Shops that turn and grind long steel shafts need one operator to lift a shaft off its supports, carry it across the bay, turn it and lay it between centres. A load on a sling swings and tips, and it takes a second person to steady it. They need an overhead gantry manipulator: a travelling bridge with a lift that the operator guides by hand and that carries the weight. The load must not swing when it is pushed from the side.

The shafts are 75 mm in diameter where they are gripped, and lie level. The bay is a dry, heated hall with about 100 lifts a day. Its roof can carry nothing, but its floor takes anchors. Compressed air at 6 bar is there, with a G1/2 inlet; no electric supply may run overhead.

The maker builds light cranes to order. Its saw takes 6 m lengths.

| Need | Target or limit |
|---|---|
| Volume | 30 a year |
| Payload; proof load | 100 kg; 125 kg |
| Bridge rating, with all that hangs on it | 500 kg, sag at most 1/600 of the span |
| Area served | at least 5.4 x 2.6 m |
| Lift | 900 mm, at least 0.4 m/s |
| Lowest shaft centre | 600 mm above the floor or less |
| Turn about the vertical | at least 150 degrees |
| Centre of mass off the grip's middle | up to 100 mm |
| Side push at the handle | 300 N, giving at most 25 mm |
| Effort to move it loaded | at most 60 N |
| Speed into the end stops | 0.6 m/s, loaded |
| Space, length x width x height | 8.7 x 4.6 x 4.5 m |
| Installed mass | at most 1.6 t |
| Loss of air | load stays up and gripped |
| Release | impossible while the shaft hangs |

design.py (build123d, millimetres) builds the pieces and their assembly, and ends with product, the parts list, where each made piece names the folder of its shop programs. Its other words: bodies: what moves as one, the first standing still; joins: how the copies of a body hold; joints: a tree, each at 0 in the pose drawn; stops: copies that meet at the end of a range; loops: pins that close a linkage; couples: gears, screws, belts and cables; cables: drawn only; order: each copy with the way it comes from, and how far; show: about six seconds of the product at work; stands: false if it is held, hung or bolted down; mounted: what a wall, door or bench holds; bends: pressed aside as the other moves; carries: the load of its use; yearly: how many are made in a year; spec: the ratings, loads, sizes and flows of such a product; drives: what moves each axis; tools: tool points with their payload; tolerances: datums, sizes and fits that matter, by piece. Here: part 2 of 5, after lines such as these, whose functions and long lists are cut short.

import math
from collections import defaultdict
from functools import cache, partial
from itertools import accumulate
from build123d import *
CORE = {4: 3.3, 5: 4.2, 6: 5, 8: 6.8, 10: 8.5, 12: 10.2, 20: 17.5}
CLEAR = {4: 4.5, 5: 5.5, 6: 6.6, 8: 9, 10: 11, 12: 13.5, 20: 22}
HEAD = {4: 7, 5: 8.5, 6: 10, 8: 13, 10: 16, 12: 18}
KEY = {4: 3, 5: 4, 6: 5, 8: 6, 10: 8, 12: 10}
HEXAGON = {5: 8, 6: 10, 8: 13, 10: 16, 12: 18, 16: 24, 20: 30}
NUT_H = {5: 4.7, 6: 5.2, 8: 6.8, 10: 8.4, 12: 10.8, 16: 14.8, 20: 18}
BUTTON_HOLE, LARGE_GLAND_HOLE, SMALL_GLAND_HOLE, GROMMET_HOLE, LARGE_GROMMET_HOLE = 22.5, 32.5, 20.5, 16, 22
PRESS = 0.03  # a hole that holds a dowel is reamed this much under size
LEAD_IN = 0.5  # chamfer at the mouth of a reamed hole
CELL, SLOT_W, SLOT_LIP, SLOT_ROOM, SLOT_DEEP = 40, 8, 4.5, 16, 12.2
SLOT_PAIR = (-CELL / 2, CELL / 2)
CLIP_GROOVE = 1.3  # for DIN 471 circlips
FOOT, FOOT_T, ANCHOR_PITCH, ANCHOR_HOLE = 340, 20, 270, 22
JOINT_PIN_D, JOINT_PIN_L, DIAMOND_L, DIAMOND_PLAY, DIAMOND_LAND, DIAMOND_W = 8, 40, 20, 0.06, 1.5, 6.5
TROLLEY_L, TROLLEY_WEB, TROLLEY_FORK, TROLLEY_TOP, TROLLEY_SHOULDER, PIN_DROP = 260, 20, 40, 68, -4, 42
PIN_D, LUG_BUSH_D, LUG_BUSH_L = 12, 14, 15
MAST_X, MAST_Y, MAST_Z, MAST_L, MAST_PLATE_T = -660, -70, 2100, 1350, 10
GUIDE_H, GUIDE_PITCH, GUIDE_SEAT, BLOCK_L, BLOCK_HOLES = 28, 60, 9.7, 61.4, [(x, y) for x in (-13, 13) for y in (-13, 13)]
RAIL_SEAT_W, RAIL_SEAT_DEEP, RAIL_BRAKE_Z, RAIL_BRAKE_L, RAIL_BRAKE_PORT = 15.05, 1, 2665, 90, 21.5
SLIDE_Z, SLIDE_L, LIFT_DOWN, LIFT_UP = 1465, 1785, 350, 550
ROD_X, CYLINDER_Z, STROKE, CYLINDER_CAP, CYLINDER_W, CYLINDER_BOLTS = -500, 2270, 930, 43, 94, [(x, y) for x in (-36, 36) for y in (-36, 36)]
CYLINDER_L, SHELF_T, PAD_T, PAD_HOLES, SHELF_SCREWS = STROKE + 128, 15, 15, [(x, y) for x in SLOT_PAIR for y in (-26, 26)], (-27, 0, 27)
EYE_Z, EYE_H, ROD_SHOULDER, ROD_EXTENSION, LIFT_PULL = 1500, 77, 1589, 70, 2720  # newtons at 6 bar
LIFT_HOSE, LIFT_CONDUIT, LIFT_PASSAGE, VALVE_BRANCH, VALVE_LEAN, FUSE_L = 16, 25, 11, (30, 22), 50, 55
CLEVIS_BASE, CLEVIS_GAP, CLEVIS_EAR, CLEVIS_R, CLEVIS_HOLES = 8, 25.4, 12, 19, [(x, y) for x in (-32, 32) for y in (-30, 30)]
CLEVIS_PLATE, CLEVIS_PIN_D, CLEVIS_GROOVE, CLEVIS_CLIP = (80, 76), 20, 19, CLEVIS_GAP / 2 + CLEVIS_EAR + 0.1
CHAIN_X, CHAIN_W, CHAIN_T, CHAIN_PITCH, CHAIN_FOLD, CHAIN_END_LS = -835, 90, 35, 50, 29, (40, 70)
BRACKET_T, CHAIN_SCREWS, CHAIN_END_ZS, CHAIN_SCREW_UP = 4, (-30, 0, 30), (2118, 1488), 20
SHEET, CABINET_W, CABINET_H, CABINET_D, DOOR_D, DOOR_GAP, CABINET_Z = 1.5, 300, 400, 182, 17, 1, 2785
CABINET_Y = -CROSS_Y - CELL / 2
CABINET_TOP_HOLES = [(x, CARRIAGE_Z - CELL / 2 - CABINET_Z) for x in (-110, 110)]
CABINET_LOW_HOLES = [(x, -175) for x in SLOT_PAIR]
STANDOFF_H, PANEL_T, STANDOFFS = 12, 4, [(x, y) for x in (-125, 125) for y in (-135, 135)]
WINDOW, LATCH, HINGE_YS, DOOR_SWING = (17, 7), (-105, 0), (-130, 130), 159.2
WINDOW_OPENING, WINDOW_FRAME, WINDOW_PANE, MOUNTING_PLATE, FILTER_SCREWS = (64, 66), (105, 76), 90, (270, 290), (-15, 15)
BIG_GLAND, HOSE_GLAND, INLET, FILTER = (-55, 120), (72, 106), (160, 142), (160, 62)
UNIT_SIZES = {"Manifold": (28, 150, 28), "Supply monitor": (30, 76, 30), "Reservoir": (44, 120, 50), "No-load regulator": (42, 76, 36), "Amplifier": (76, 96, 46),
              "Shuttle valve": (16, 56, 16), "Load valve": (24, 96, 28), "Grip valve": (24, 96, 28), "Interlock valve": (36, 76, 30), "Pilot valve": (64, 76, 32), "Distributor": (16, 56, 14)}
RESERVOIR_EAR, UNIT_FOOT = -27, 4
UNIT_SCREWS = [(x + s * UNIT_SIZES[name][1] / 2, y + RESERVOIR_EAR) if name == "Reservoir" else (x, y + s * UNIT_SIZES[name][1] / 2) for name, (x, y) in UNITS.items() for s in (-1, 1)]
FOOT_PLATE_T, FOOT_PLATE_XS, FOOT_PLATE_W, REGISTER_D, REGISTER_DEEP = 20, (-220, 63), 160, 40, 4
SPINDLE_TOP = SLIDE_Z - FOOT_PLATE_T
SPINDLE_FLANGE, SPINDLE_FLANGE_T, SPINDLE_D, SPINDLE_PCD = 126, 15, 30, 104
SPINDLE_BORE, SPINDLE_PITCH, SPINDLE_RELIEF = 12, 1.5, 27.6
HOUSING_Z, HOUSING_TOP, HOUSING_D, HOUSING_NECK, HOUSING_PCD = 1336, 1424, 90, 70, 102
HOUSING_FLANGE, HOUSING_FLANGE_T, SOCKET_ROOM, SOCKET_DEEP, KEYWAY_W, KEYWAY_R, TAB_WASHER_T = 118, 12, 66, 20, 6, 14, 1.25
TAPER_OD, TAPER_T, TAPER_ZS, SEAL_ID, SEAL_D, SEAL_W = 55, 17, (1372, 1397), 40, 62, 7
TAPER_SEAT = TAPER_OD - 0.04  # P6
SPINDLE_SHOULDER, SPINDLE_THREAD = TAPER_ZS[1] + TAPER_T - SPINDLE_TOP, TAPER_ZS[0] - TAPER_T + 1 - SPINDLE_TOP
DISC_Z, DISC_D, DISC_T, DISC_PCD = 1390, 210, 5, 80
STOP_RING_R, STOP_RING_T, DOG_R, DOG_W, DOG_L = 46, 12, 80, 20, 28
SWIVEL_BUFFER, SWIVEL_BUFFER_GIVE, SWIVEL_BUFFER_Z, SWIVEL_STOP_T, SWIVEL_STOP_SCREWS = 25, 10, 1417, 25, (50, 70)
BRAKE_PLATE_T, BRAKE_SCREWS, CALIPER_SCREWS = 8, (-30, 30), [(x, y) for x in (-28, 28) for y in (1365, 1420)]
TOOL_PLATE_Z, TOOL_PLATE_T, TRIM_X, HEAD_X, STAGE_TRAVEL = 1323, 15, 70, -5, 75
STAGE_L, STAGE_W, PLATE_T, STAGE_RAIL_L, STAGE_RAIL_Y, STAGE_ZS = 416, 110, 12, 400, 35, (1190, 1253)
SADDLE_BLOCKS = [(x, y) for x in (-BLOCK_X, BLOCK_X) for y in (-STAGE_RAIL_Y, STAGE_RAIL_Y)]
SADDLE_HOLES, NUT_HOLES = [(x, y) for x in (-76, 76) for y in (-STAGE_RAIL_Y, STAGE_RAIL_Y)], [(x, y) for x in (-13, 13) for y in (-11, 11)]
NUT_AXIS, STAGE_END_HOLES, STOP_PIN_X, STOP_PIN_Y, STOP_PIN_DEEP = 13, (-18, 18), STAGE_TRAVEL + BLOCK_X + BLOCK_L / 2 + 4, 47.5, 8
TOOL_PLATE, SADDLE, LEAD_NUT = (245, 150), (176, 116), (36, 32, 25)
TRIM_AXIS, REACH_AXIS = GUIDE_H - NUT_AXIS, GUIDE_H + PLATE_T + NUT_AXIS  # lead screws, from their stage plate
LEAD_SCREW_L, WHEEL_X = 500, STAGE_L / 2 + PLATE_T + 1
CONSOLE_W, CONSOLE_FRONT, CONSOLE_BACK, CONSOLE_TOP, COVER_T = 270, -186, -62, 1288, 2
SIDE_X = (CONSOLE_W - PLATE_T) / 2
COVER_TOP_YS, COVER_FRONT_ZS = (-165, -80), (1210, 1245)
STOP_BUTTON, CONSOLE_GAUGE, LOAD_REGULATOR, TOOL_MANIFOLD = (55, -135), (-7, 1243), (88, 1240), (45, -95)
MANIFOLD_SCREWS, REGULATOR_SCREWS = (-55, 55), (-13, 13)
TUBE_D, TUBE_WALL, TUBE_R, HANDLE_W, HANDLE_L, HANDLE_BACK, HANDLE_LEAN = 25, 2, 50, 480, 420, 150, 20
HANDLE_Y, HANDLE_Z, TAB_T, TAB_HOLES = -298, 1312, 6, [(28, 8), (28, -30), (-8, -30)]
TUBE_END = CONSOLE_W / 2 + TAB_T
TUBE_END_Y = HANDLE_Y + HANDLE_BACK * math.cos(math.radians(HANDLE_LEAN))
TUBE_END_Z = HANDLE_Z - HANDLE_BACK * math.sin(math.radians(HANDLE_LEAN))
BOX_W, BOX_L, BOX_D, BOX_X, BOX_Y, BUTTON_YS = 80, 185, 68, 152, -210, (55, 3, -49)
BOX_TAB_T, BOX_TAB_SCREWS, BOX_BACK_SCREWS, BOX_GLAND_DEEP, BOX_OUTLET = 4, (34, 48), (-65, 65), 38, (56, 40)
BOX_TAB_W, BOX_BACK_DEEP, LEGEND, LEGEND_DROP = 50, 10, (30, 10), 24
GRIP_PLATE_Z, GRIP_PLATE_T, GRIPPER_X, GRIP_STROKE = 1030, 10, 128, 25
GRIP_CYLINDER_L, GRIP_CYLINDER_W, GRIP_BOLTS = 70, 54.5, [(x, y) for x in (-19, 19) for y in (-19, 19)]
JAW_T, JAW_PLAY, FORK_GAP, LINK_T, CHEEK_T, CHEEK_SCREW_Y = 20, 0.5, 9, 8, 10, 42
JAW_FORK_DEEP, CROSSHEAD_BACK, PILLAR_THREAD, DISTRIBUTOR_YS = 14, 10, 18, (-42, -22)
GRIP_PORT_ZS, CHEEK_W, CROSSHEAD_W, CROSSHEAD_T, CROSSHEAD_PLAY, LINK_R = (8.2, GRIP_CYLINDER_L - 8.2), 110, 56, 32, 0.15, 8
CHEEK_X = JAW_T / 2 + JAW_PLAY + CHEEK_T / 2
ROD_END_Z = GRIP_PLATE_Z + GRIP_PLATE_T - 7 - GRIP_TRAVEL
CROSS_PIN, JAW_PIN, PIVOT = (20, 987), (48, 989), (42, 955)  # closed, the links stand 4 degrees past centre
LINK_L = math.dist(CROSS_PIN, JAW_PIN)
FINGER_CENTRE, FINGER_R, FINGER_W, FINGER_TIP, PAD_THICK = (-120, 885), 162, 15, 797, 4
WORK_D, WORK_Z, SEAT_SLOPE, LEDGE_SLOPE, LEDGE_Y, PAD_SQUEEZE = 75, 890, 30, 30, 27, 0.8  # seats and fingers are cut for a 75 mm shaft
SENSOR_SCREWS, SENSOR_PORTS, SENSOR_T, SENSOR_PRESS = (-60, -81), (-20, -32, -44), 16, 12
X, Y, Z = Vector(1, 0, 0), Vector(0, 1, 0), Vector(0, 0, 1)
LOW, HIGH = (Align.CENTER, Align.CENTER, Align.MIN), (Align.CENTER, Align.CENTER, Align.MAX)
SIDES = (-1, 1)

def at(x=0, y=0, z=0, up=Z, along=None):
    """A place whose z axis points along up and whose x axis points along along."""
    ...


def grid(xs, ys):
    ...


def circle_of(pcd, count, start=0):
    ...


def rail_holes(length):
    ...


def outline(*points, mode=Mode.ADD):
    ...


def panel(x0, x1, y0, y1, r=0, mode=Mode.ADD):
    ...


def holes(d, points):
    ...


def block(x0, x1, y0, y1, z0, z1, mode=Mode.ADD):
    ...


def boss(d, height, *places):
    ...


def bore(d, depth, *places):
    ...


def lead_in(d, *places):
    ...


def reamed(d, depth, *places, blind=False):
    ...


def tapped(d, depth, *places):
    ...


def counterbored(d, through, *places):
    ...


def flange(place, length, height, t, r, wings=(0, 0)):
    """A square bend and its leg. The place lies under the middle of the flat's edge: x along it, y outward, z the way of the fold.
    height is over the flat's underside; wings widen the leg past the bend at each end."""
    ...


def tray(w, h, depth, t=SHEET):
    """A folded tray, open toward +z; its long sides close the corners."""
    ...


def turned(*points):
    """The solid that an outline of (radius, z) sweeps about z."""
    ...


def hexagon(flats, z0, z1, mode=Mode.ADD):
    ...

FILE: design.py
def make_clevis():
    pin = EYE_Z - SLIDE_Z
    with BuildPart() as clevis:
        with BuildSketch():
            RectangleRounded(*CLEVIS_PLATE, 5)
            holes(CLEAR[6], CLEVIS_HOLES)
        extrude(amount=CLEVIS_BASE)
        with BuildSketch(Plane.XZ):
            panel(-CLEVIS_R, CLEVIS_R, 0, pin)
            with Locations((0, pin)):
                Circle(CLEVIS_R)
            holes(CLEVIS_PIN_D, [(0, pin)])
        extrude(amount=CLEVIS_GAP / 2 + CLEVIS_EAR, both=True)
        block(-22, 22, -CLEVIS_GAP / 2, CLEVIS_GAP / 2, CLEVIS_BASE, pin + 22, Mode.SUBTRACT)
        lead_in(CLEVIS_PIN_D, at(0, -CLEVIS_GAP / 2 - CLEVIS_EAR, pin, -Y))
    return clevis.part


def make_clevis_pin():
    clip, r, groove = CLEVIS_CLIP, (CLEVIS_PIN_D - 0.04) / 2, CLEVIS_GROOVE / 2
    half = [(r, clip), (groove, clip), (groove, clip + CLIP_GROOVE), (r, clip + CLIP_GROOVE), (r, clip + 3), (r - 0.8, clip + 3.8), (0, clip + 3.8)]
    return turned(*half, *[(r, -z) for r, z in reversed(half)])  # grooves for DIN 471


# ---------------------------------------------------------------- cabinet


def make_cabinet():
    w, h, t = CABINET_W / 2, CABINET_H / 2, SHEET
    with BuildPart() as cabinet:
        add(tray(CABINET_W, CABINET_H, CABINET_D))
        block(-w, -w + t, -20, 20, CABINET_D - 2 * t, CABINET_D, Mode.SUBTRACT)
        for s in SIDES:
            block(-w, -w + t, s * 20, s * 22, CABINET_D - 3 * t, CABINET_D, Mode.SUBTRACT)
        add(flange(at(-w, 0, CABINET_D - 2 * t, X, Y), 40, 20, t, t))  # the keeper that the latch draws against
        bore(CLEAR[8], t, *[at(x, y, t) for x, y in CABINET_TOP_HOLES + CABINET_LOW_HOLES])
        bore(7.1, t, *[at(x, y, t) for x, y in STANDOFFS])
        bore(LARGE_GLAND_HOLE, t, *[at(x, -h, z, -Y) for x, z in (BIG_GLAND, HOSE_GLAND)])
        bore(GROMMET_HOLE, t, at(-w, *INLET, -X))
        bore(CLEAR[5], t, *[at(-w, FILTER[0], FILTER[1] + z, -X) for z in FILTER_SCREWS])
    return cabinet.part


def make_door():  # seen from inside
    with BuildPart() as door:
        add(tray(CABINET_W, CABINET_H, DOOR_D))
        with Locations((-WINDOW[0], WINDOW[1])):
            Box(*WINDOW_OPENING, SHEET, align=LOW, mode=Mode.SUBTRACT)
        bore(22.5, SHEET, at(-LATCH[0], LATCH[1], SHEET))
    return door.part


def make_window_frame():
    with BuildPart() as frame:
        with BuildSketch():
            RectangleRounded(*WINDOW_FRAME, 5)
            Rectangle(*WINDOW_OPENING, mode=Mode.SUBTRACT)
        extrude(amount=2)
    return frame.part


def make_window_pane():
    with BuildPart() as pane:
        with BuildSketch():
            RectangleRounded(WINDOW_PANE, WINDOW_PANE, 4)
        extrude(amount=2)
    return pane.part


def make_mounting_plate():
    with BuildPart() as plate:
        with BuildSketch():
            RectangleRounded(*MOUNTING_PLATE, 5)
            holes(CLEAR[4], STANDOFFS)
            holes(4, UNIT_SCREWS)
        extrude(amount=PANEL_T)
    return plate.part


def spacer(length):
    return turned((4.5, 0), (9.5, 0), (10, 0.5), (10, length - 0.5), (9.5, length), (4.5, length))


def make_cabinet_spacer():
    return spacer(MAST_Y - CELL - CABINET_Y)


# ---------------------------------------------------------------- swivel


def make_spindle():  # z from the foot plate's underside
    r, f, shoulder, thread = SPINDLE_FLANGE / 2, -SPINDLE_FLANGE_T, SPINDLE_SHOULDER, SPINDLE_THREAD
    hollow, pilot, land, seat, relief = (d / 2 for d in (SPINDLE_BORE, REGISTER_D - 0.04, SEAL_ID, SPINDLE_D, SPINDLE_RELIEF))
    with BuildPart() as spindle:
        add(turned((hollow, 3), (pilot - 0.5, 3), (pilot, 2.5), (pilot, 0), (r - 1, 0), (r, -1), (r, f + 1), (r - 1, f), (land, f), (land, shoulder + 1), (land - 0.5, shoulder), (seat, shoulder),
                   (seat, thread + 3), (relief, thread + 3), (relief, thread), (seat, thread), (seat, thread - 11), (relief, thread - 12.2), (hollow, thread - 12.2)))  # seats for 32006, M30 x 1.5
        counterbored(8, SPINDLE_FLANGE_T, *[at(x, y, f, -Z) for x, y in circle_of(SPINDLE_PCD, 6, 30)])
        with BuildSketch(Plane.XY.offset(thread + 2)):  # the keyway for tab washer MB6
            SlotCenterPoint((KEYWAY_R + 3, 0), (KEYWAY_R, 0), KEYWAY_W)
        extrude(amount=-15, mode=Mode.SUBTRACT)
    return spindle.part


def make_bearing_spacer():  # between the inner rings: its length sets their preload
    length, bore_r = TAPER_ZS[1] - TAPER_ZS[0], SPINDLE_D / 2 + 0.1
    return turned((bore_r + 0.5, 0), (17.5, 0), (18, 0.5), (18, length - 0.5), (17.5, length), (bore_r + 0.5, length), (bore_r, length - 0.5), (bore_r, 0.5))


def make_swivel_housing():  # z from its underside, whose recess takes the socket for the spindle nut
    top, step, foot = HOUSING_TOP - HOUSING_Z, DISC_Z - HOUSING_Z, HOUSING_FLANGE_T
    rim, r, neck, seat, room = (d / 2 for d in (HOUSING_FLANGE, HOUSING_D, HOUSING_NECK, TAPER_SEAT, SOCKET_ROOM))
    low, high = (z - HOUSING_Z for z in TAPER_ZS)
    with BuildPart() as housing:
        add(turned((room + 0.5, 0), (rim - 0.5, 0), (rim, 0.5), (rim, foot - 0.5), (rim - 0.5, foot), (r, foot), (r, step - 0.5), (r - 0.5, step), (neck, step), (neck, top - 0.5), (neck - 0.5, top),
                   (SEAL_D / 2 + 0.5, top), (SEAL_D / 2, top - 1), (SEAL_D / 2, top - SEAL_W), (seat, top - SEAL_W), (seat, high), (24.5, high), (24.5, low), (seat, low),
                   (seat, SOCKET_DEEP + 1), (seat + 1, SOCKET_DEEP), (room, SOCKET_DEEP), (room, 0.5)))
        bore(8, foot, *[at(x, y, 0, -Z) for x, y in circle_of(HOUSING_PCD, 6)])
        tapped(5, 10, *[at(x, y, step) for x, y in circle_of(DISC_PCD, 6, 30)])
    return housing.part


def make_brake_disc():
    with BuildPart() as disc:
        with BuildSketch():
            Circle(DISC_D / 2)
            holes(HOUSING_NECK + 0.4, [(0, 0)])
            holes(CLEAR[5], circle_of(DISC_PCD, 6, 30))
        extrude(amount=DISC_T)
    return disc.part


def make_stop_ring():  # its finger lands flat on a stop's nose at each end of the swing
    with BuildPart() as piece:
        with BuildSketch():
            Circle(STOP_RING_R)
            panel(0, DOG_R, -DOG_W / 2, DOG_W / 2)
            holes(HOUSING_NECK + 0.8, [(0, 0)])
            holes(CLEAR[5], circle_of(DISC_PCD, 6, 30))
        extrude(amount=STOP_RING_T)
    return piece.part


def make_stop_dog():  # welded on the ring's finger; it meets the buffers
    with BuildPart() as dog:
        Box(DOG_L, DOG_W, DOG_W, align=LOW)
    return dog.part


def make_swivel_stop():  # x to the rear, y from the foot plate's underside; its buffer takes 9 J, the longest shaft at half a radian a second, before its nose bears
    nose, low, rear = DOG_W / 2, DISC_Z + DISC_T + 1 - SPINDLE_TOP, FOOT_PLATE_W / 2
    seat, under = nose + SWIVEL_BUFFER - SWIVEL_BUFFER_GIVE, -SPINDLE_FLANGE_T - 1
    with BuildPart() as piece:
        with BuildSketch():
            outline((nose, low), (55, low), (rear, low / 2), (rear, 0), (34, 0), (34, under), (seat, under), (seat, low + 7), (nose, low + 7))
        extrude(amount=SWIVEL_STOP_T)
        tapped(8, 17, *[at(x, 0, SWIVEL_STOP_T / 2, Y) for x in SWIVEL_STOP_SCREWS])
        tapped(6, 20, at(seat, SWIVEL_BUFFER_Z - SPINDLE_TOP, SWIVEL_STOP_T / 2, -X))
    return piece.part


def make_brake_plate():  # y from the foot plate's middle
    middle = SLIDE_Z - FOOT_PLATE_T / 2
    with BuildPart() as plate:
        with BuildSketch():
            panel(-45, 45, 1350 - middle, FOOT_PLATE_T / 2 + 2, 4)
            holes(CLEAR[8], grid(BRAKE_SCREWS, [0]))
            holes(CLEAR[6], [(x, z - middle) for x, z in CALIPER_SCREWS])
        extrude(amount=BRAKE_PLATE_T)
    return plate.part


# ---------------------------------------------------------------- tool


def make_tool_plate():
    t = TOOL_PLATE_T
    with BuildPart() as plate:
        with BuildSketch():
            RectangleRounded(*TOOL_PLATE, 8)
        extrude(amount=t)
        bore(HOUSING_FLANGE + 0.1, TOOL_PLATE_Z + t - HOUSING_Z, at(0, 0, t))  # centres the housing
        counterbored(8, t, *[at(x, y, 0, -Z) for x, y in circle_of(HOUSING_PCD, 6)])
        bore(CLEAR[8], t, *[at(x, y, t) for x, y in SADDLE_HOLES])
    return plate.part


def make_saddle_spacer():
    return spacer(TOOL_PLATE_Z - STAGE_ZS[1] - 2 * PLATE_T - GUIDE_H)


def make_saddle():
    with BuildPart() as plate:
        with BuildSketch():
            RectangleRounded(*SADDLE, 5)
        extrude(amount=PLATE_T)
        bore(CLEAR[8], PLATE_T, *[at(x, y, PLATE_T) for x, y in SADDLE_HOLES])
        bore(CLEAR[5], PLATE_T, *[at(x, y, PLATE_T) for x, y in NUT_HOLES])
        bore(CLEAR[4], PLATE_T, *[at(u + x, v + y, PLATE_T) for u, v in SADDLE_BLOCKS for x, y in BLOCK_HOLES])
    return plate.part


def make_lead_nut():
    with BuildPart() as nut:
        Box(*LEAD_NUT, align=LOW)
        bore(12, LEAD_NUT[0], at(LEAD_NUT[0] / 2, 0, NUT_AXIS, X))
        tapped(5, 10, *[at(x, y, 0, -Z) for x, y in NUT_HOLES])
    return nut.part


def make_stage_plate():  # the rails lie on z = 0
    with BuildPart() as plate:
        Box(STAGE_L, STAGE_W, PLATE_T, align=HIGH)
        bore(4, PLATE_T, *[at(x, s * STAGE_RAIL_Y, 0) for x in rail_holes(STAGE_RAIL_L) for s in SIDES])
        counterbored(6, PLATE_T, *[at(s * SIDE_X, y, 0) for s in SIDES for y in STAGE_END_HOLES])
        reamed(8 - PRESS, STOP_PIN_DEEP, *[at(s * STOP_PIN_X, STOP_PIN_Y, 0) for s in SIDES], blind=True)
        tapped(5, 14, *[at(s * STAGE_L / 2, 2 * y, -PLATE_T / 2, s * X) for s in SIDES for y in STAGE_END_HOLES])
    return plate.part


def stage_end(axis):  # y from the stage plate's rail face
    with BuildPart() as plate:
        with BuildSketch() as flat:
            outline((-48, -PLATE_T - 2), (48, -PLATE_T - 2), (48, 8), (11, axis + 12), (-11, axis + 12), (-48, 8))
            fillet(flat.vertices(), 3)
        extrude(amount=PLATE_T)
        bore(12, PLATE_T, at(0, axis, PLATE_T))
        bore(CLEAR[5], PLATE_T, *[at(2 * x, -PLATE_T / 2, PLATE_T) for x in STAGE_END_HOLES])
    return plate.part


def make_trim_end():
    return stage_end(TRIM_AXIS)


def make_reach_end():
    return stage_end(REACH_AXIS)


def make_side_plate():  # x is the tool's y; y from the lower stage plate
    z0, t = STAGE_ZS[0], PLATE_T
    high, top = STAGE_ZS[1] - z0, CONSOLE_TOP - z0
    with BuildPart() as plate:
        with BuildSketch() as flat:
            outline((CONSOLE_FRONT, 0), (STAGE_W / 2, 0), (STAGE_W / 2, high), (CONSOLE_BACK, high), (CONSOLE_BACK, top), (CONSOLE_FRONT, top))
            fillet([v for v in flat.vertices() if v.X < CONSOLE_BACK + 1], 6)
        extrude(amount=t)
        bore(6, t, *[at(TUBE_END_Y + x, TUBE_END_Z - z0 + y, t) for x, y in TAB_HOLES])
        tapped(6, 13, *[at(x, y, t / 2, up) for x in STAGE_END_HOLES for y, up in ((0, -Y), (high, Y))])
        tapped(4, 9, *[at(x, top, t / 2, Y) for x in COVER_TOP_YS], *[at(CONSOLE_FRONT, z - z0, t / 2, -X) for z in COVER_FRONT_ZS])
    return plate.part


def make_console_cover():  # z from its top's underside
    t, low = COVER_T, STAGE_ZS[0] + 5 - CONSOLE_TOP
    with BuildPart() as cover:
        with BuildSketch():
            panel(-CONSOLE_W / 2, CONSOLE_W / 2, CONSOLE_FRONT + t, CONSOLE_BACK)
            holes(CLEAR[4], grid((-SIDE_X, SIDE_X), COVER_TOP_YS) + [(TOOL_MANIFOLD[0] + x, TOOL_MANIFOLD[1]) for x in MANIFOLD_SCREWS])
            holes(BUTTON_HOLE, [STOP_BUTTON])
        extrude(amount=t)
        add(flange(at(0, CONSOLE_FRONT + t, t, -Z, X), CONSOLE_W, t - low, t, t))
        front = lambda x, z: at(x, CONSOLE_FRONT, z - CONSOLE_TOP, Y)
        bore(CLEAR[4], t, *[front(x, z) for x, z in grid((-SIDE_X, SIDE_X), COVER_FRONT_ZS)], *[front(LOAD_REGULATOR[0] + x, LOAD_REGULATOR[1]) for x in REGULATOR_SCREWS])
        bore(13.5, t, front(*CONSOLE_GAUGE))
    return cover.part


def handle_path():
    half = [(TUBE_END, 0, -HANDLE_BACK), (HANDLE_W / 2, 0, -HANDLE_BACK), (HANDLE_W / 2, 0, 0), (HANDLE_W / 2, -HANDLE_L, 0)]
    return [(-x, y, z) for x, y, z in half] + half[::-1]


def make_handlebar():
    with BuildPart() as bar:
        with BuildLine() as path:
            FilletPolyline(*handle_path(), radius=TUBE_R)
        with BuildSketch(Plane(handle_path()[0], z_dir=-X)):
            Circle(TUBE_D / 2)
            Circle(TUBE_D / 2 - TUBE_WALL, mode=Mode.SUBTRACT)
        sweep(path=path.wire())
    return bar.part


def make_handle_tab():
    with BuildPart() as tab:
        with BuildSketch():
            panel(-20, 40, -42, 20, 6)
            holes(CLEAR[6], TAB_HOLES + [(0, 0)])  # the last one vents the tube
        extrude(amount=TAB_T)
    return tab.part


def make_box_tab():  # lies behind the handlebar's leg; x from the box's side
    t = BOX_TAB_T
    with BuildPart() as tab:
        block(2 * t, HANDLE_W / 2 - BOX_X - BOX_W / 2 + 8, -BOX_TAB_W / 2, BOX_TAB_W / 2, 0, t)
        add(flange(at(2 * t, 0, 0, along=Y), BOX_TAB_W, 45, t, t))
        bore(CLEAR[5], t, *[at(t, 0, z - TUBE_D / 2, X) for z in BOX_TAB_SCREWS])
    return tab.part


def button_box(tab_side, inlet, outlet):  # seen from behind
    with BuildPart() as box:
        add(tray(BOX_W, BOX_L, BOX_D))
        bore(BUTTON_HOLE, SHEET, *[at(0, y, SHEET) for y in BUTTON_YS])
        bore(CLEAR[5], SHEET, *[at(tab_side * BOX_W / 2, 0, z, tab_side * X) for z in BOX_TAB_SCREWS])
        bore(3.2, SHEET, *[at(s * BOX_W / 2, y, BOX_D - BOX_BACK_DEEP, s * X) for s in SIDES for y in BOX_BACK_SCREWS])
        bore(inlet, SHEET, at(0, BOX_L / 2, BOX_GLAND_DEEP, Y))
        if outlet:
            bore(LARGE_GROMMET_HOLE, SHEET, at(-tab_side * BOX_W / 2, *BOX_OUTLET, -tab_side * X))
    return box.part


def make_left_box():
    return button_box(1, LARGE_GLAND_HOLE, True)


def make_right_box():
    return button_box(-1, GROMMET_HOLE, False)


def make_box_back():
    t, half = SHEET, BOX_W / 2 - SHEET
    with BuildPart() as back:
        Box(2 * half - 4 * t, BOX_L - 2 * t - 0.6, t, align=LOW)
        for s in SIDES:
            add(flange(at(s * (half - 2 * t), 0, 0, along=-s * Y), BOX_L - 2 * t - 0.6, 15, t, t))
            bore(2.3, t, *[at(s * half, y, BOX_BACK_DEEP, s * X) for y in BOX_BACK_SCREWS])
    return back.part


def make_legend_plate():
    with BuildPart() as plate:
        with BuildSketch():
            RectangleRounded(*LEGEND, 2)
        extrude(amount=1)
    return plate.part


def make_pillar():
    length = STAGE_ZS[0] - 2 * PLATE_T - GUIDE_H - GRIP_PLATE_Z - GRIP_PLATE_T
    with BuildPart() as pillar:
        add(turned((0, 0), (9.5, 0), (10, 0.5), (10, length - 0.5), (9.5, length), (0, length)))
        tapped(8, PILLAR_THREAD, at(0, 0, length), at(0, 0, 0, -Z))
    return pillar.part


def make_gripper_plate():
    with BuildPart() as plate:
        with BuildSketch():
            RectangleRounded(2 * GRIPPER_X + 70, STAGE_W, 5)
            holes(CLEAR[8], SADDLE_HOLES)
            for x in (-GRIPPER_X, GRIPPER_X):
                panel(x - 18, x + 18, -13, 13, 4.5, Mode.SUBTRACT)  # the crosshead's neck rises into this
            holes(4, grid([s * UNIT_SIZES["Distributor"][1] / 2 for s in SIDES], DISTRIBUTOR_YS))
        extrude(amount=GRIP_PLATE_T)
        for x in (-GRIPPER_X, GRIPPER_X):
            bore(5, GRIP_PLATE_T, *[at(x + u, v, GRIP_PLATE_T) for u, v in GRIP_BOLTS])
            bore(CLEAR[5], GRIP_PLATE_T, *[at(x + u, v, GRIP_PLATE_T) for u, v in grid((-CHEEK_X, CHEEK_X), (-CHEEK_SCREW_Y, CHEEK_SCREW_Y))])
    return plate.part


def make_cheek():  # y from the gripper plate's underside; its notch guides and stops the crosshead, and its V seats the shaft
    pivot, guide, floor = PIVOT[1] - GRIP_PLATE_Z, (CROSSHEAD_W + CROSSHEAD_PLAY) / 2, CROSS_PIN[1] - LINK_R - GRIP_PLATE_Z
    slope, nose = math.radians(SEAT_SLOPE), 27
    apex = WORK_Z + WORK_D / 2 / math.cos(slope) - GRIP_PLATE_Z
    with BuildPart() as cheek:
        with BuildSketch() as flat:
            half = [(guide, floor), (guide, 0), (CHEEK_W / 2, 0), (CHEEK_W / 2, pivot - 14), (38, pivot - 14), (nose, apex - nose * math.tan(slope))]
            outline(*half, (0, apex), *[(-x, y) for x, y in reversed(half)])
            fillet([v for v in flat.vertices() if v.Y < -1], 6)
            holes(4, grid([0], SENSOR_SCREWS))
        extrude(amount=CHEEK_T)
        reamed(10 - PRESS, CHEEK_T, *[at(s * PIVOT[0], pivot, CHEEK_T) for s in SIDES])
        tapped(5, 12, *[at(s * CHEEK_SCREW_Y, 0, CHEEK_T / 2, Y) for s in SIDES])
    return cheek.part


def finger(lining, low, high):
    """A finger between two heights, with this much lining, about the jaw's pivot: part of a ring, with a ledge that reaches under the shaft."""
    slope, reach = math.radians(LEDGE_SLOPE), WORK_D / 2 - PAD_SQUEEZE + PAD_THICK - lining
    edge, back, foot = LEDGE_Y + PAD_THICK - lining, FINGER_CENTRE[0] + FINGER_R + 1, FINGER_CENTRE[1] - 62
    with BuildSketch() as band:
        with Locations(FINGER_CENTRE):
            Circle(FINGER_R + FINGER_W)
        holes(2 * (FINGER_R - lining), [FINGER_CENTRE])
        outline((edge, foot), *[(y, WORK_Z - (reach - y * math.cos(slope)) / math.sin(slope)) for y in (edge, back)], (back, foot))
        panel(0, 100, low, high, mode=Mode.INTERSECT)
    return Pos(-PIVOT[0], -PIVOT[1]) * band.sketch


def make_jaw():
    pin = (JAW_PIN[0] - PIVOT[0], JAW_PIN[1] - PIVOT[1])
    with BuildPart() as jaw:
        with BuildSketch():
            add(finger(0, FINGER_TIP, PIVOT[1] - 5))
            Circle(17)
            SlotCenterPoint((pin[0] / 2, pin[1] / 2), pin, 18)
        extrude(amount=JAW_T)
        reamed(12, JAW_T, at(0, 0, JAW_T))
        reamed(8 - PRESS, JAW_T, at(*pin, JAW_T))
        block(-30, 30, pin[1] - JAW_FORK_DEEP, pin[1] + 10, (JAW_T - FORK_GAP) / 2, (JAW_T + FORK_GAP) / 2, Mode.SUBTRACT)
    return jaw.part


def make_jaw_pad():
    with BuildPart() as pad:
        with BuildSketch():
            add(finger(PAD_THICK, FINGER_TIP + 8, 920))
            add(finger(0, FINGER_TIP, PIVOT[1]), mode=Mode.SUBTRACT)
        extrude(amount=JAW_T)
    return pad.part


def make_link():
    with BuildPart() as link:
        with BuildSketch():
            SlotCenterPoint((LINK_L / 2, 0), (LINK_L, 0), 2 * LINK_R)
        extrude(amount=LINK_T)
        reamed(10, LINK_T, *[at(x, 0, LINK_T) for x in (0, LINK_L)])
    return link.part


def make_crosshead():  # y from the rod's end; its flanks slide in the cheeks, which keep side forces off the rod
    pin, t = CROSS_PIN[1] - ROD_END_Z, CROSSHEAD_T
    low = pin - LINK_R
    with BuildPart() as head:
        with BuildSketch() as flat:
            half = [(7, 0), (12, -4), (CROSSHEAD_W / 2, -4), (CROSSHEAD_W / 2, low)]
            outline(*half, *[(-x, y) for x, y in reversed(half)])
            fillet([v for v in flat.vertices() if v.Y < pin or abs(v.X) == 12], LINK_R)
        extrude(amount=t)
        reamed(8 - PRESS, t, *[at(s * CROSS_PIN[0], pin, t) for s in SIDES])
        block(-CROSSHEAD_W / 2, CROSSHEAD_W / 2, low, -CROSSHEAD_BACK, (t - FORK_GAP) / 2, (t + FORK_GAP) / 2, Mode.SUBTRACT)
        bore(CLEAR[8], -low, at(0, low, t / 2, -Y))
        bore(HEAD[8] + 1, -low - CROSSHEAD_BACK, at(0, low, t / 2, -Y))
    return head.part


# ---------------------------------------------------------------- bought parts


def shank(d, length):
    return turned((0, 0), (d / 2, 0), (d / 2, 0.6 - length), (d / 2 - 0.6, -length), (0, -length))


def cap_screw(d, length):
    r = HEAD[d] / 2
    with BuildPart() as screw:
        add(shank(d, length))
        add(turned((0, 0), (r, 0), (r, 0.9 * d), (r - 0.1 * d, d), (0, d)))
        hexagon(KEY[d], 0.45 * d, d, Mode.SUBTRACT)
    return screw.part


def button_screw(d, length):
    r, h = {4: 3.8, 5: 4.75, 6: 5.25, 8: 7}[d], 0.55 * d
    with BuildPart() as screw:
        add(shank(d, length))
        add(turned((0, 0), (r, 0), (r, 0.15 * h), (0.8 * r, 0.6 * h), (0.5 * r, h), (0, h)))
        hexagon({4: 2.5, 5: 3, 6: 4, 8: 5}[d], 0.4 * h, h, Mode.SUBTRACT)
    return screw.part


def hex_bolt(d, length):
    with BuildPart() as bolt:
        add(shank(d, length))
        hexagon(HEXAGON[d], 0, 7.5)
    return bolt.part


def make_suspension_pin():  # a shoulder screw, ISO 7379
    r, end = (PIN_D - 0.04) / 2, -TROLLEY_FORK
    with BuildPart() as screw:
        add(turned((0, 8), (8.2, 8), (9, 7.2), (9, 0), (r, 0), (r, end), (3.95, end), (3.95, end - 3), (5, end - 3), (5, end - 15.4), (4.4, end - 16), (0, end - 16)))
        hexagon(6, 3.6, 8, Mode.SUBTRACT)
    return screw.part


def make_tapping_screw():
    return turned((0, 2.4), (1.8, 2.4), (2.75, 1.3), (2.75, 0), (1.45, 0), (1.45, -7.2), (0.3, -9.5), (0, -9.5))

def nut(d, flats, height, collar=0):
    with BuildPart() as piece:
        hexagon(flats, 0, height)
        if collar:
            boss(flats - 1.5, height + collar, at())
        bore(d, height + collar, at(0, 0, height + collar))
    return piece.part


def ring(inside, outside, height):
    return turned((inside / 2, 0), (outside / 2, 0), (outside / 2, height), (inside / 2, height))


def dowel(d, length):
    c = 0.1 * d
    return turned((0, 0), (d / 2 - c, 0), (d / 2, c), (d / 2, length - c), (d / 2 - c, length), (0, length))


def make_diamond_pin():  # its two lands keep a running flange level across a rail joint, and let the hole lie 0.14 to either side along x
    r, head, root = JOINT_PIN_D / 2, (JOINT_PIN_D - DIAMOND_PLAY) / 2, JOINT_PIN_L - DIAMOND_L
    land = (DIAMOND_LAND / 2, math.sqrt(head ** 2 - (DIAMOND_LAND / 2) ** 2))
    with BuildPart() as piece:
        add(turned((0, 0), (r - LEAD_IN, 0), (r, LEAD_IN), (r, root), (head, root), (head, JOINT_PIN_L - 2), (head - LEAD_IN, JOINT_PIN_L), (0, JOINT_PIN_L)))
        with BuildSketch(Plane.XY.offset(root)):
            half = [land, (land[0], r), (r, r)]
            for s in SIDES:
                outline((s * DIAMOND_W / 2, 0), *[(s * x, y) for x, y in half], *[(s * x, -y) for x, y in reversed(half)])
        extrude(amount=DIAMOND_L, mode=Mode.SUBTRACT)
    return piece.part


def slot_nut():  # its shoulders lie on z = 0 and the slot runs along x
    half = [(3.9, 1.2), (3.9, 0), (6.75, 0), (6.75, -4), (4.35, -6.4)]
    with BuildPart() as piece:
        with BuildSketch(Plane.YZ.offset(-8)):
            outline(*half, *[(-x, y) for x, y in reversed(half)])
        extrude(amount=22)
        block(7.5, 10.5, -1.5, 1.5, SLOT_LIP - SLOT_DEEP, -6)  # the sprung ball that bears on the slot's floor and keeps the nut where it is put
        bore(8, 7.6, at(0, 0, 1.2))
    return piece.part


def circlip(groove, t, back, lug):
    with BuildPart() as clip:
        with BuildSketch():
            with Locations((0, 0.2 * back)):
                Circle(groove / 2 + 0.8 * back)
            panel(-5, 5, -groove / 2 - lug, 0, 1)
            holes(groove, [(0, 0)])
            panel(-1.6, 1.6, -groove, 0, mode=Mode.SUBTRACT)
            holes(1.7, grid((-3.3, 3.3), [1.6 - groove / 2 - lug]))
        extrude(amount=t)
    return clip.part


def make_anchor():
    with BuildPart() as anchor:
        boss(16, FOOT_T + 28, at())
        boss(34, 3, at(0, 0, FOOT_T))
        hexagon(HEXAGON[16], FOOT_T + 3, FOOT_T + 3 + NUT_H[16])
    return anchor.part


def buffer(d, height, stud, length):
    return turned((0, -length), (stud / 2, -length), (stud / 2, 0), (d / 2, 0), (d / 2, 3), (d / 2 - 1.5, height - 2), (d / 2 - 3.5, height), (0, height))


def make_profile_cap():
    with BuildPart() as cap:
        with BuildSketch():
            RectangleRounded(CELL, 2 * CELL, 3)
        extrude(amount=4)
        boss(CORE[8] + 0.08, 10, *[at(0, y, 0, -Z) for y in SLOT_PAIR])
    return cap.part


def guide_section(play):
    w, n = 7.5 + play, 5.5 + play
    half = [(w, -play), (w, 6.75), (n, 8.7), (n, 10.2), (w, 12), (w, 14.25 + play), (w - 0.75, 15 + play)]
    with BuildSketch() as section:
        outline(*half, *[(-x, y) for x, y in reversed(half)])
    return Plane.YZ * section.sketch


def guide_rail(length):
    with BuildPart() as piece:
        extrude(guide_section(0), amount=length / 2, both=True)
        places = [at(x, 0, 15) for x in rail_holes(length)]
        bore(CLEAR[4], 15, *places)
        bore(7.5, 15 - GUIDE_SEAT, *places)
    return piece.part


def make_guide_block():
    with BuildPart() as piece:
        block(-19.7, 19.7, -17, 17, 4.3, GUIDE_H)
        block(-BLOCK_L / 2, BLOCK_L / 2, -16.5, 16.5, 4.3, GUIDE_H - 1.2)
        extrude(guide_section(0.1), amount=BLOCK_L, both=True, mode=Mode.SUBTRACT)
        bore(4, 5, *[at(x, y, GUIDE_H) for x, y in BLOCK_HOLES])
    return piece.part


def make_rail_brake():  # air passes through it from end to end; one solid with its jaws released
    with BuildPart() as piece:
        block(-RAIL_BRAKE_L / 2, RAIL_BRAKE_L / 2, -17, 17, 4.3, GUIDE_H)
        extrude(guide_section(0.1), amount=RAIL_BRAKE_L, both=True, mode=Mode.SUBTRACT)
        bore(4, 5, *[at(x, y, GUIDE_H) for x, y in BLOCK_HOLES])
        ports(*[(4, at(s * RAIL_BRAKE_L / 2, 0, RAIL_BRAKE_PORT, s * X)) for s in SIDES])
    return piece.part


def make_lift_cylinder():  # rod end down, on z = 0; ports toward +x
    with BuildPart() as body:
        for z in (0, CYLINDER_L - CYLINDER_CAP):
            with BuildSketch(Plane.XY.offset(z)):
                RectangleRounded(CYLINDER_W, CYLINDER_W, 9)
            extrude(amount=CYLINDER_CAP)
        boss(87, CYLINDER_L, at())
        boss(10, CYLINDER_L, *[at(x, y, 0) for x, y in CYLINDER_BOLTS])
        boss(45, 34, at(up=-Z))
        boss(45, 4, at(0, 0, CYLINDER_L))
        bore(80, CYLINDER_L - 2 * CYLINDER_CAP, at(0, 0, CYLINDER_L - CYLINDER_CAP))
        bore(25.2, CYLINDER_CAP + 34, at(0, 0, CYLINDER_CAP))
        bore(10, 16, *[at(x, y, z, up) for x, y in CYLINDER_BOLTS for z, up in ((0, -Z), (CYLINDER_L, Z))])
        for z, inward in ((CYLINDER_CAP / 2, Z), (CYLINDER_L - CYLINDER_CAP / 2, -Z)):
            bore(16.66, 12, at(CYLINDER_W / 2, 0, z, X))
            bore(LIFT_PASSAGE, 24, at(CYLINDER_W / 2, 0, z, X))
            bore(LIFT_PASSAGE + 1, CYLINDER_CAP / 2 + 6, at(CYLINDER_W / 2 - 21, 0, z - 6 * inward.Z, -inward))
    return body.part


def make_lift_rod():  # z from its shoulder
    piston = STROKE + ROD_EXTENSION + 46 + CYLINDER_CAP
    return turned((0, -40), (9, -40), (10, -39), (10, 0), (12.5, 0), (12.5, piston), (39.9, piston), (39.9, piston + 41.8), (0, piston + 41.8))


def make_rod_eye():  # shank up, bore along y
    with BuildPart() as eye:
        boss(46, 18, at(0, -9, 0, Y))
        boss(27.5, EYE_H - 20, at(0, 0, 20))
        hexagon(30, EYE_H - 10, EYE_H)
        boss(26, 25, at(0, -12.5, 0, Y))  # the ball
        bore(20, 25, at(0, 12.5, 0, Y))
        bore(20, 33, at(0, 0, EYE_H))
    return eye.part


def chain_link(length, eyes, pins):
    """A link along z that folds toward +y: eyes at z = 0 take the pins of the link before."""
    w, r, web = CHAIN_W / 2, CHAIN_T / 2, CHAIN_W / 2 - 6
    with BuildPart() as link:
        for s in SIDES:
            block(s * web, s * w, -r, r, 0, length)
            for has, z, x0, x1 in ((eyes, 0, web - 1, w - 2.9), (pins, length, w - 3.1, w + 1)):
                if has:  # the cheeks of neighbours lap
                    boss(CHAIN_T, 6, at(s * web, 0, z, s * X))
                    bore(CHAIN_T + 0.4, x1 - x0, at(s * x1, 0, z, s * X))
                    block(s * x0, s * x1, -r, r, z - 10, z + 10, Mode.SUBTRACT)
            if eyes:
                bore(10.2, 6, at(s * w, 0, 0, s * X))
            if pins:
                boss(10, 6, at(s * web, 0, length, s * X))
    return link.part


def chain_cover(y0, y1, z0, z1):
    with BuildPart() as cover:
        block(6.2 - CHAIN_W / 2, CHAIN_W / 2 - 6.2, y0, y1, z0, z1)
        block(5 - CHAIN_W / 2, CHAIN_W / 2 - 5, y0, y1, (z0 + z1) / 2 - 5, (z0 + z1) / 2 + 5)
    return cover.part


def make_chain_link():
    r = CHAIN_T / 2
    with BuildPart() as link:
        add(chain_link(CHAIN_PITCH, True, True))
        add(chain_cover(-r, 3.5 - r, 0.5, CHAIN_PITCH - 0.5))
        add(chain_cover(r - 3.5, r, 5.5, CHAIN_PITCH - 5.5))
    return link.part


def make_fixed_chain_end():
    r, length = CHAIN_T / 2, CHAIN_END_LS[0]
    with BuildPart() as end:
        add(chain_link(length, False, True))
        add(chain_cover(-r, 5 - r, 0, length - 0.5))
        bore(CLEAR[6], 5, *[at(x, -r, CHAIN_SCREW_UP, -Y) for x in CHAIN_SCREWS])
    return end.part


def make_moving_chain_end():
    r, length = CHAIN_T / 2, CHAIN_END_LS[1]
    with BuildPart() as end:
        add(chain_link(length, True, False))
        add(chain_cover(r - 5, r, 5.5, length))
        bore(CLEAR[6], 5, *[at(x, r, length - CHAIN_SCREW_UP, Y) for x in CHAIN_SCREWS])
    return end.part


def gland(d, conduit):  # thread toward -z; the conduit ends in its mouth
    with BuildPart() as piece:
        boss(d, 12, at(up=-Z))
        hexagon(d + 6, 0, 6)
        add(turned((0, 6), (conduit / 2 + 3, 6), (conduit / 2 + 3, 26), (conduit / 2 + 1.5, 30), (0, 30)))
        bore(conduit + 0.4, 20, at(0, 0, 30))
        bore(d - 7, 42, at(0, 0, 30))
    return piece.part


def grommet(hole):  # the sheet lies from z = 0 down
    r = hole / 2
    return turned((r - 2, 2), (r + 1, 2), (r + 2, 1), (r + 2, 0), (r, 0), (r, -SHEET), (r + 1.1, -SHEET), (r + 1.1, -SHEET - 0.6), (r - 0.2, -SHEET - 2), (r - 2, -SHEET - 2))


def make_hinge_pin_half():
    with BuildPart() as half:
        add(turned((0, -20), (2.5, -19), (5, -15), (5, 0), (2.7, 0), (2.7, 12), (0, 12)))
        block(-5, -3, 1, 9, -18, 0)  # the welding edge
    return half.part


def make_hinge_cap_half():
    with BuildPart() as half:
        add(turned((2.75, 0), (5, 0), (5, 15), (2.5, 19), (0, 20), (0, 13), (2.75, 13)))
        block(-5, -3, -9, -1, 0, 18)
    return half.part


def make_latch_body():  # the door's face is z = 0
    with BuildPart() as body:
        with BuildSketch():
            SlotOverall(88, 28, rotation=90)
        extrude(amount=5)
        boss(22, 18, at(up=-Z))
        bore(12.2, 23, at(0, 0, 5))
    return body.part


def make_latch_handle():
    with BuildPart() as handle:
        boss(12, 26.5, at(0, 0, -19.5))
        block(-4, 4, -4, 4, -22.3, -19.5)  # the square turns the cam
        bore(6, 12, at(0, 0, -22.3, -Z))
        with BuildSketch(Plane.XY.offset(5.1)):
            SlotCenterPoint((0, 4), (0, 34), 18)
        extrude(amount=9)
        boss(14, 11, at(0, -26, 5.1))  # the lock's barrel and keyhole
        block(-1, 1, -30, -22, 10, 17, Mode.SUBTRACT)
    return handle.part


def make_latch_cam():
    with BuildPart() as cam:
        with BuildSketch():
            SlotCenterPoint((-13, 0), (-26, 0), 20)
            Rectangle(8.1, 8.1, mode=Mode.SUBTRACT)
        extrude(amount=3)
    return cam.part


def ports(*rows):
    """Push-in fittings on a unit: (hose diameter, place of the fitting's foot)."""
    for d, place in rows:
        boss(d + 6, 10, place)
        bore(d + 0.2, 8, place * Pos(0, 0, 10))


# The push-in ports of the air units: hose diameter, x and y. A port and its twin are the two sockets of one Y fitting.
PORTS = {"Manifold": {"in": (10, 0, 50), "amplifier": (10, 0, 28), "regulator": (4, 0, 8), "monitor": (4, 0, -12), "grip": (4, 0, -32), "tool": (4, 0, -52)},
         "Supply monitor": {"in": (4, 0, 23), "out": (4, 0, -23)},
         "Reservoir": {"in": (4, -62, 0), "out": (4, -40, 0)},
         "No-load regulator": {"in": (4, 0, 23), "out": (4, -5.5, -23), "out twin": (4, 5.5, -23)},
         "Amplifier": {"in": (10, -28, 12), "out": (LIFT_HOSE, 26, -18), "pilot": (4, 0, 32), "gauge": (4, -28, -20)},
         "Shuttle valve": {"jaws open": (4, 0, 14), "no part": (4, 0, -14), "out": (4, 0, 0)},
         "Load valve": {"out": (4, 0, 30), "no load": (4, 0, 15), "load": (4, 0, 0), "reset": (4, 0, -15), "set": (4, 0, -30)},
         "Grip valve": {"in": (4, 0, 30), "opening": (4, 5.5, 15), "opening twin": (4, -5.5, 15), "closing": (4, 0, 0), "release": (4, 0, -15), "grip": (4, 0, -30)},
         "Interlock valve": {"lift": (4, 11, 23), "no load": (4, -11, 23), "out": (4, -12, -23), "in": (4, 1, -23), "in twin": (4, 12, -23)},
         "Pilot valve": {"in": (LIFT_HOSE, 18, 0), "out": (LIFT_HOSE, -18, 0), "gauge": (4, -24, 23), "pilot": (4, 0, -25)},
         "Distributor": {"left": (4, 0, 14), "in": (4, 0, 0), "right": (4, 0, -14)}}


def air_unit(name):
    """A valve block on a foot with two screw holes along y."""
    w, pitch, h = UNIT_SIZES[name]
    with BuildPart() as unit:
        with BuildSketch():
            RectangleRounded(min(w, 30), pitch + 12, 3)
            holes(CLEAR[4], grid([0], (-pitch / 2, pitch / 2)))
        extrude(amount=UNIT_FOOT)
        with BuildSketch():
            RectangleRounded(w, pitch - 12, 4)
        extrude(amount=h)
        ports(*[(d, at(x, y, h)) for d, x, y in PORTS[name].values()])
    return unit.part


def sensing_valve(name):
    with BuildPart() as unit:
        add(air_unit(name))
        boss(20, 14, at(0, 0, UNIT_SIZES[name][2]))  # the cap of its setting screw
    return unit.part


def make_no_load_regulator():
    with BuildPart() as unit:
        add(air_unit("No-load regulator"))
        add(turned((0, 36), (15, 36), (15, 52), (7, 60), (7, 70), (14, 70), (14, 90), (0, 90)))
    return unit.part


def make_amplifier():
    with BuildPart() as unit:
        add(air_unit("Amplifier"))
        add(turned((0, 46), (19, 46), (19, 54), (8, 62), (8, 140), (0, 140)))  # diaphragm cap and gauge stem
        bore(13.16, 13, at(0, 0, 140))  # the gauge port is G1/4; the G1/2 main ports carry the push-in fittings
    return unit.part


def make_reservoir():
    d, pitch, h = UNIT_SIZES["Reservoir"]
    with BuildPart() as unit:
        with Locations(at(0, 0, 30, X)):
            Cylinder(d / 2, 170)
        fillet(unit.edges().filter_by(GeomType.CIRCLE), 12)
        block(-25, 25, -10, 10, 0, 12)
        block(-pitch / 2 - 6, pitch / 2 + 6, -32, 10, 0, UNIT_FOOT)
        bore(CLEAR[4], UNIT_FOOT, *[at(s * pitch / 2, RESERVOIR_EAR, UNIT_FOOT) for s in SIDES])
        ports(*[(size, at(x, y, h)) for size, x, y in PORTS["Reservoir"].values()])
    return unit.part


def make_gauge():  # its back lies on z = 0
    with BuildPart() as gauge:
        add(turned((0, -13), (6.58, -13), (6.58, 0), (26, 0), (26, 24), (25, 26), (21.5, 26), (21.5, 24.1), (22.5, 24.1), (22.5, 23), (0, 23)))
    return gauge.part


def dial(r):
    with BuildPart() as face:
        boss(2 * r, 1, at())
        with Locations(*[Rot(0, 0, 27 * k - 45) * Pos(0.82 * r, 0, 1) for k in range(11)]):
            Box(0.2 * r, 0.8, 0.6, mode=Mode.SUBTRACT)
        with Locations(Rot(0, 0, 75) * Pos(0.25 * r, 0, 1)):
            Box(0.9 * r, 1.2, 0.8, align=LOW)
    return face.part


def make_gauge_fitting():
    with BuildPart() as fitting:
        hexagon(17, 0, 18)
        bore(13.16, 13, at(up=-Z))
        ports((4, at(0, 0, 18)))
    return fitting.part


def make_filter_head():  # z out from the cabinet's side, y up, x forward
    with BuildPart() as head:
        block(-25, 25, -25, 25, 0, 55)
        boss(38, 18, at(0, 25, 33, Y))
        boss(30, 70, at(0, 25, 33, Y))
        add(turned((0, 55), (17, 55), (17, 70), (14.3, 70), (14.3, 68.1), (15, 68.1), (15, 67), (0, 67)))  # gauge
        bore(36, 10, at(0, -25, 33, -Y))
        ports((10, at(25, 0, 33, X)))
        block(-25, -43, -9, 9, 24, 42)
        ports((10, at(-34, 9, 33, Y)))
        bore(5, 10, *[at(x, 0, 0, -Z) for x in FILTER_SCREWS])
    return head.part


def make_filter_bowl():
    return turned((0, 9), (18, 9), (18, 0), (22, 0), (22, -88), (16, -98), (7, -98), (7, -112), (0, -112))


def make_air_coupler():  # the hose enters at z = 0
    with BuildPart() as coupler:
        add(turned((5.1, 0), (8, 0), (8, 14), (11, 14), (11, 58), (13, 58), (13, 76), (10.48, 76), (10.48, 62), (0, 62), (0, 10), (5.1, 10)))  # G1/2 inside
        hexagon(25, 16, 44)
        bore(8, 62, at(0, 0, 62))
        block(-4, 4, 12, 24, 26, 34)
        block(-6, 6, 22, 25, 24, 84)  # the shut-off lever
    return coupler.part


def make_hose_clip():
    with BuildPart() as clip:
        block(-9, 22, -8, 8, 0, 3)
        boss(16, 16, at(16, -8, 9, Y))
        bore(10.4, 16, at(16, 8, 9, Y))
        bore(CLEAR[8], 3, at(0, 0, 3))
    return clip.part


def make_blocking_valve():  # screwed in along -z; the air fuse and the pilot tube come from +y
    branch = at(0, *VALVE_BRANCH, Y)
    with BuildPart() as valve:
        boss(16.66, 10, at(up=-Z))
        hexagon(24, 0, 5)
        boss(26, 34, at(0, 0, 5))
        boss(14, 12, at(0, 0, 39))
        boss(22, VALVE_BRANCH[0], branch * at(up=-Z))
        ports((4, at(0, 4, 45, Y)))
        bore(16.66, 11, branch)
        bore(LIFT_PASSAGE, VALVE_BRANCH[0], branch)
        bore(LIFT_PASSAGE + 1, 39, at(0, 0, -10, -Z))
    return valve.part


def make_air_fuse():  # the lift hose's conduit ends in its mouth
    with BuildPart() as fuse:
        boss(16.66, 10, at(up=-Z))
        hexagon(22, 0, FUSE_L - 16)
        boss(LIFT_CONDUIT + 4, 16, at(0, 0, FUSE_L - 16))
        bore(LIFT_CONDUIT + 0.4, 10, at(0, 0, FUSE_L))
        bore(LIFT_PASSAGE, FUSE_L + 10, at(0, 0, FUSE_L))
    return fuse.part


def make_silencer():
    with BuildPart() as silencer:
        boss(16.66, 10, at(up=-Z))
        hexagon(19, 0, 5)
        add(turned((0, 5), (8, 5), (6, 26), (0, 26)))
        bore(9, 33, at(0, 0, -10, -Z))
        bore(3, 18, *[at(0, 9, z, Y) for z in (10, 15, 20)])
    return silencer.part


def make_taper_outer_ring():
    return turned((TAPER_OD / 2 - 0.8, 0), (TAPER_OD / 2, 0.8), (TAPER_OD / 2, 13), (25.8, 13), (22.1, 0))


def make_taper_inner_ring():  # with its rollers and cage
    return turned((15, 0), (18, 0), (18, 1.5), (22.45, 1.5), (25.75, 13.1), (22, 15), (20.5, TAPER_T), (15.8, TAPER_T), (15, TAPER_T - 0.8))


def make_shaft_seal():
    lip, r = SEAL_ID / 2, SEAL_D / 2
    return turned((lip, 0), (r, 0), (r, SEAL_W), (lip, SEAL_W), (lip, 5.5), (r - 3, 5.5), (r - 3, 1.5), (lip, 1.5))


def make_spindle_nut():
    with BuildPart() as piece:
        add(turned((15, 0), (19, 0), (22.5, 2), (22.5, 7), (15, 7)))
        with PolarLocations(22.5, 4):
            Box(4, 5, 14, mode=Mode.SUBTRACT)
    return piece.part


def make_tab_washer():
    t = TAB_WASHER_T
    with BuildPart() as washer:
        with BuildSketch():
            Circle(19)
            with PolarLocations(21, 12, 360 / 13, 360 * 12 / 13):
                Rectangle(7, 4.5)
            holes(SPINDLE_D + 0.2, [(0, 0)])
            panel(12.5, 22, -2.25, 2.25)
        extrude(amount=t)
        block(22 - t, 22, -2.25, 2.25, 0, 5)  # the tab that is bent into the nut's slot
    return washer.part


def make_caliper():  # x from its mounting face toward the disc, z from the disc's middle; one solid with its pads released
    reach, z = -FOOT_PLATE_XS[0] - DISC_D / 2, DISC_Z + DISC_T / 2
    with BuildPart() as caliper:
        with BuildSketch(Plane.XY.offset(-42)):
            panel(0, 70, -42, 42, 5)
        extrude(amount=88)
        block(70, reach + 22, -30, 30, -34, 38)
        block(reach - 5, reach + 22, -30, 30, -DISC_T / 2 - 0.3, DISC_T / 2 + 0.3, Mode.SUBTRACT)
        boss(34, 80, at(45, -36, -38))
        block(14, 32, 42, 68, -17, 9)
        ports((18, at(14, 55, -4, -X)), (5, at(14, -47, 26, -Z)), (5, at(76, -36, 26, -Z)))
        block(8, 20, -53, -42, 26, 38)
        block(66, 82, -42, -30, 26, 38)
        bore(6, 12, *[at(0, y, h - z, -X) for y, h in CALIPER_SCREWS])
    return caliper.part


def make_lead_screw():  # along z
    shoulder, end = STAGE_L / 2 - 1.1, LEAD_SCREW_L / 2
    with BuildPart() as screw:
        boss(12, 2 * shoulder, at(0, 0, -shoulder))
        boss(9.97, LEAD_SCREW_L, at(0, 0, -end))
        for s in SIDES:
            block(-6, 6, 4, 6, s * WHEEL_X, s * end, Mode.SUBTRACT)
            bore(5, 14, at(0, 0, s * end, s * Z))
    return screw.part


def make_handwheel():
    length = LEAD_SCREW_L / 2 - WHEEL_X + 0.5
    with BuildPart() as wheel:
        add(turned((0, 0), (11.5, 0), (11.5, 15), (30, 19), (30, 24), (15, 24), (13, length), (0, length)))
        with Locations((0, 0, 22.5)):
            Torus(30.5, 7)
        with BuildSketch() as eye:
            Circle(5)
            panel(-6, 6, 4.02, 6, mode=Mode.SUBTRACT)
        extrude(amount=length, mode=Mode.SUBTRACT)
        add(Pos(0, -29, 27) * turned((0, 0), (4, 0), (4, 8), (6.5, 28), (5, 42), (0, 43)))
    return wheel.part


def make_flanged_bush():  # the flange bears on z = 0
    return turned((5.02, 1), (9, 1), (9, 0), (6, 0), (6, -9), (5.02, -9))


def make_grip_cylinder():  # rod end down, on z = 0; ports toward -y
    with BuildPart() as body:
        with BuildSketch():
            RectangleRounded(GRIP_CYLINDER_W, GRIP_CYLINDER_W, 5.5)
            holes(5.1, GRIP_BOLTS)
            for s in SIDES:  # sensor slots
                panel(s * (GRIP_CYLINDER_W / 2 - 5), s * GRIP_CYLINDER_W, -2.6, 2.6, mode=Mode.SUBTRACT)
        extrude(amount=GRIP_CYLINDER_L)
        bore(12.2, 17, at(up=-Z))
        bore(40, GRIP_STROKE + 12.2, at(0, 0, 16.4, -Z))
        for z, inward in zip(GRIP_PORT_ZS, (Z, -Z)):
            bore(9.73, 6, at(0, -GRIP_CYLINDER_W / 2, z, -Y))
            bore(3, 12, at(0, -GRIP_CYLINDER_W / 2, z, -Y))
            bore(4, 10.2, at(0, 11 - GRIP_CYLINDER_W / 2, z - 2 * inward.Z, -inward))
    return body.part


def make_grip_rod():  # z from its end
    piston = 7 + GRIP_STROKE + 16.5
    return turned((4, 0), (6, 0), (6, piston), (19.9, piston), (19.9, piston + 12), (0, piston + 12), (0, 14), (4, 14))


def make_elbow():  # the hose comes from +y
    with BuildPart() as elbow:
        boss(9.73, 5.5, at(up=-Z))
        hexagon(12, 0, 4)
        boss(12, 16, at(0, 0, 4))
        ports((4, at(0, 4, 13, Y)))
        bore(2.5, 14, at(0, 14, 13, Y))
        bore(3, 20.5, at(0, 0, -5.5, -Z))
    return elbow.part
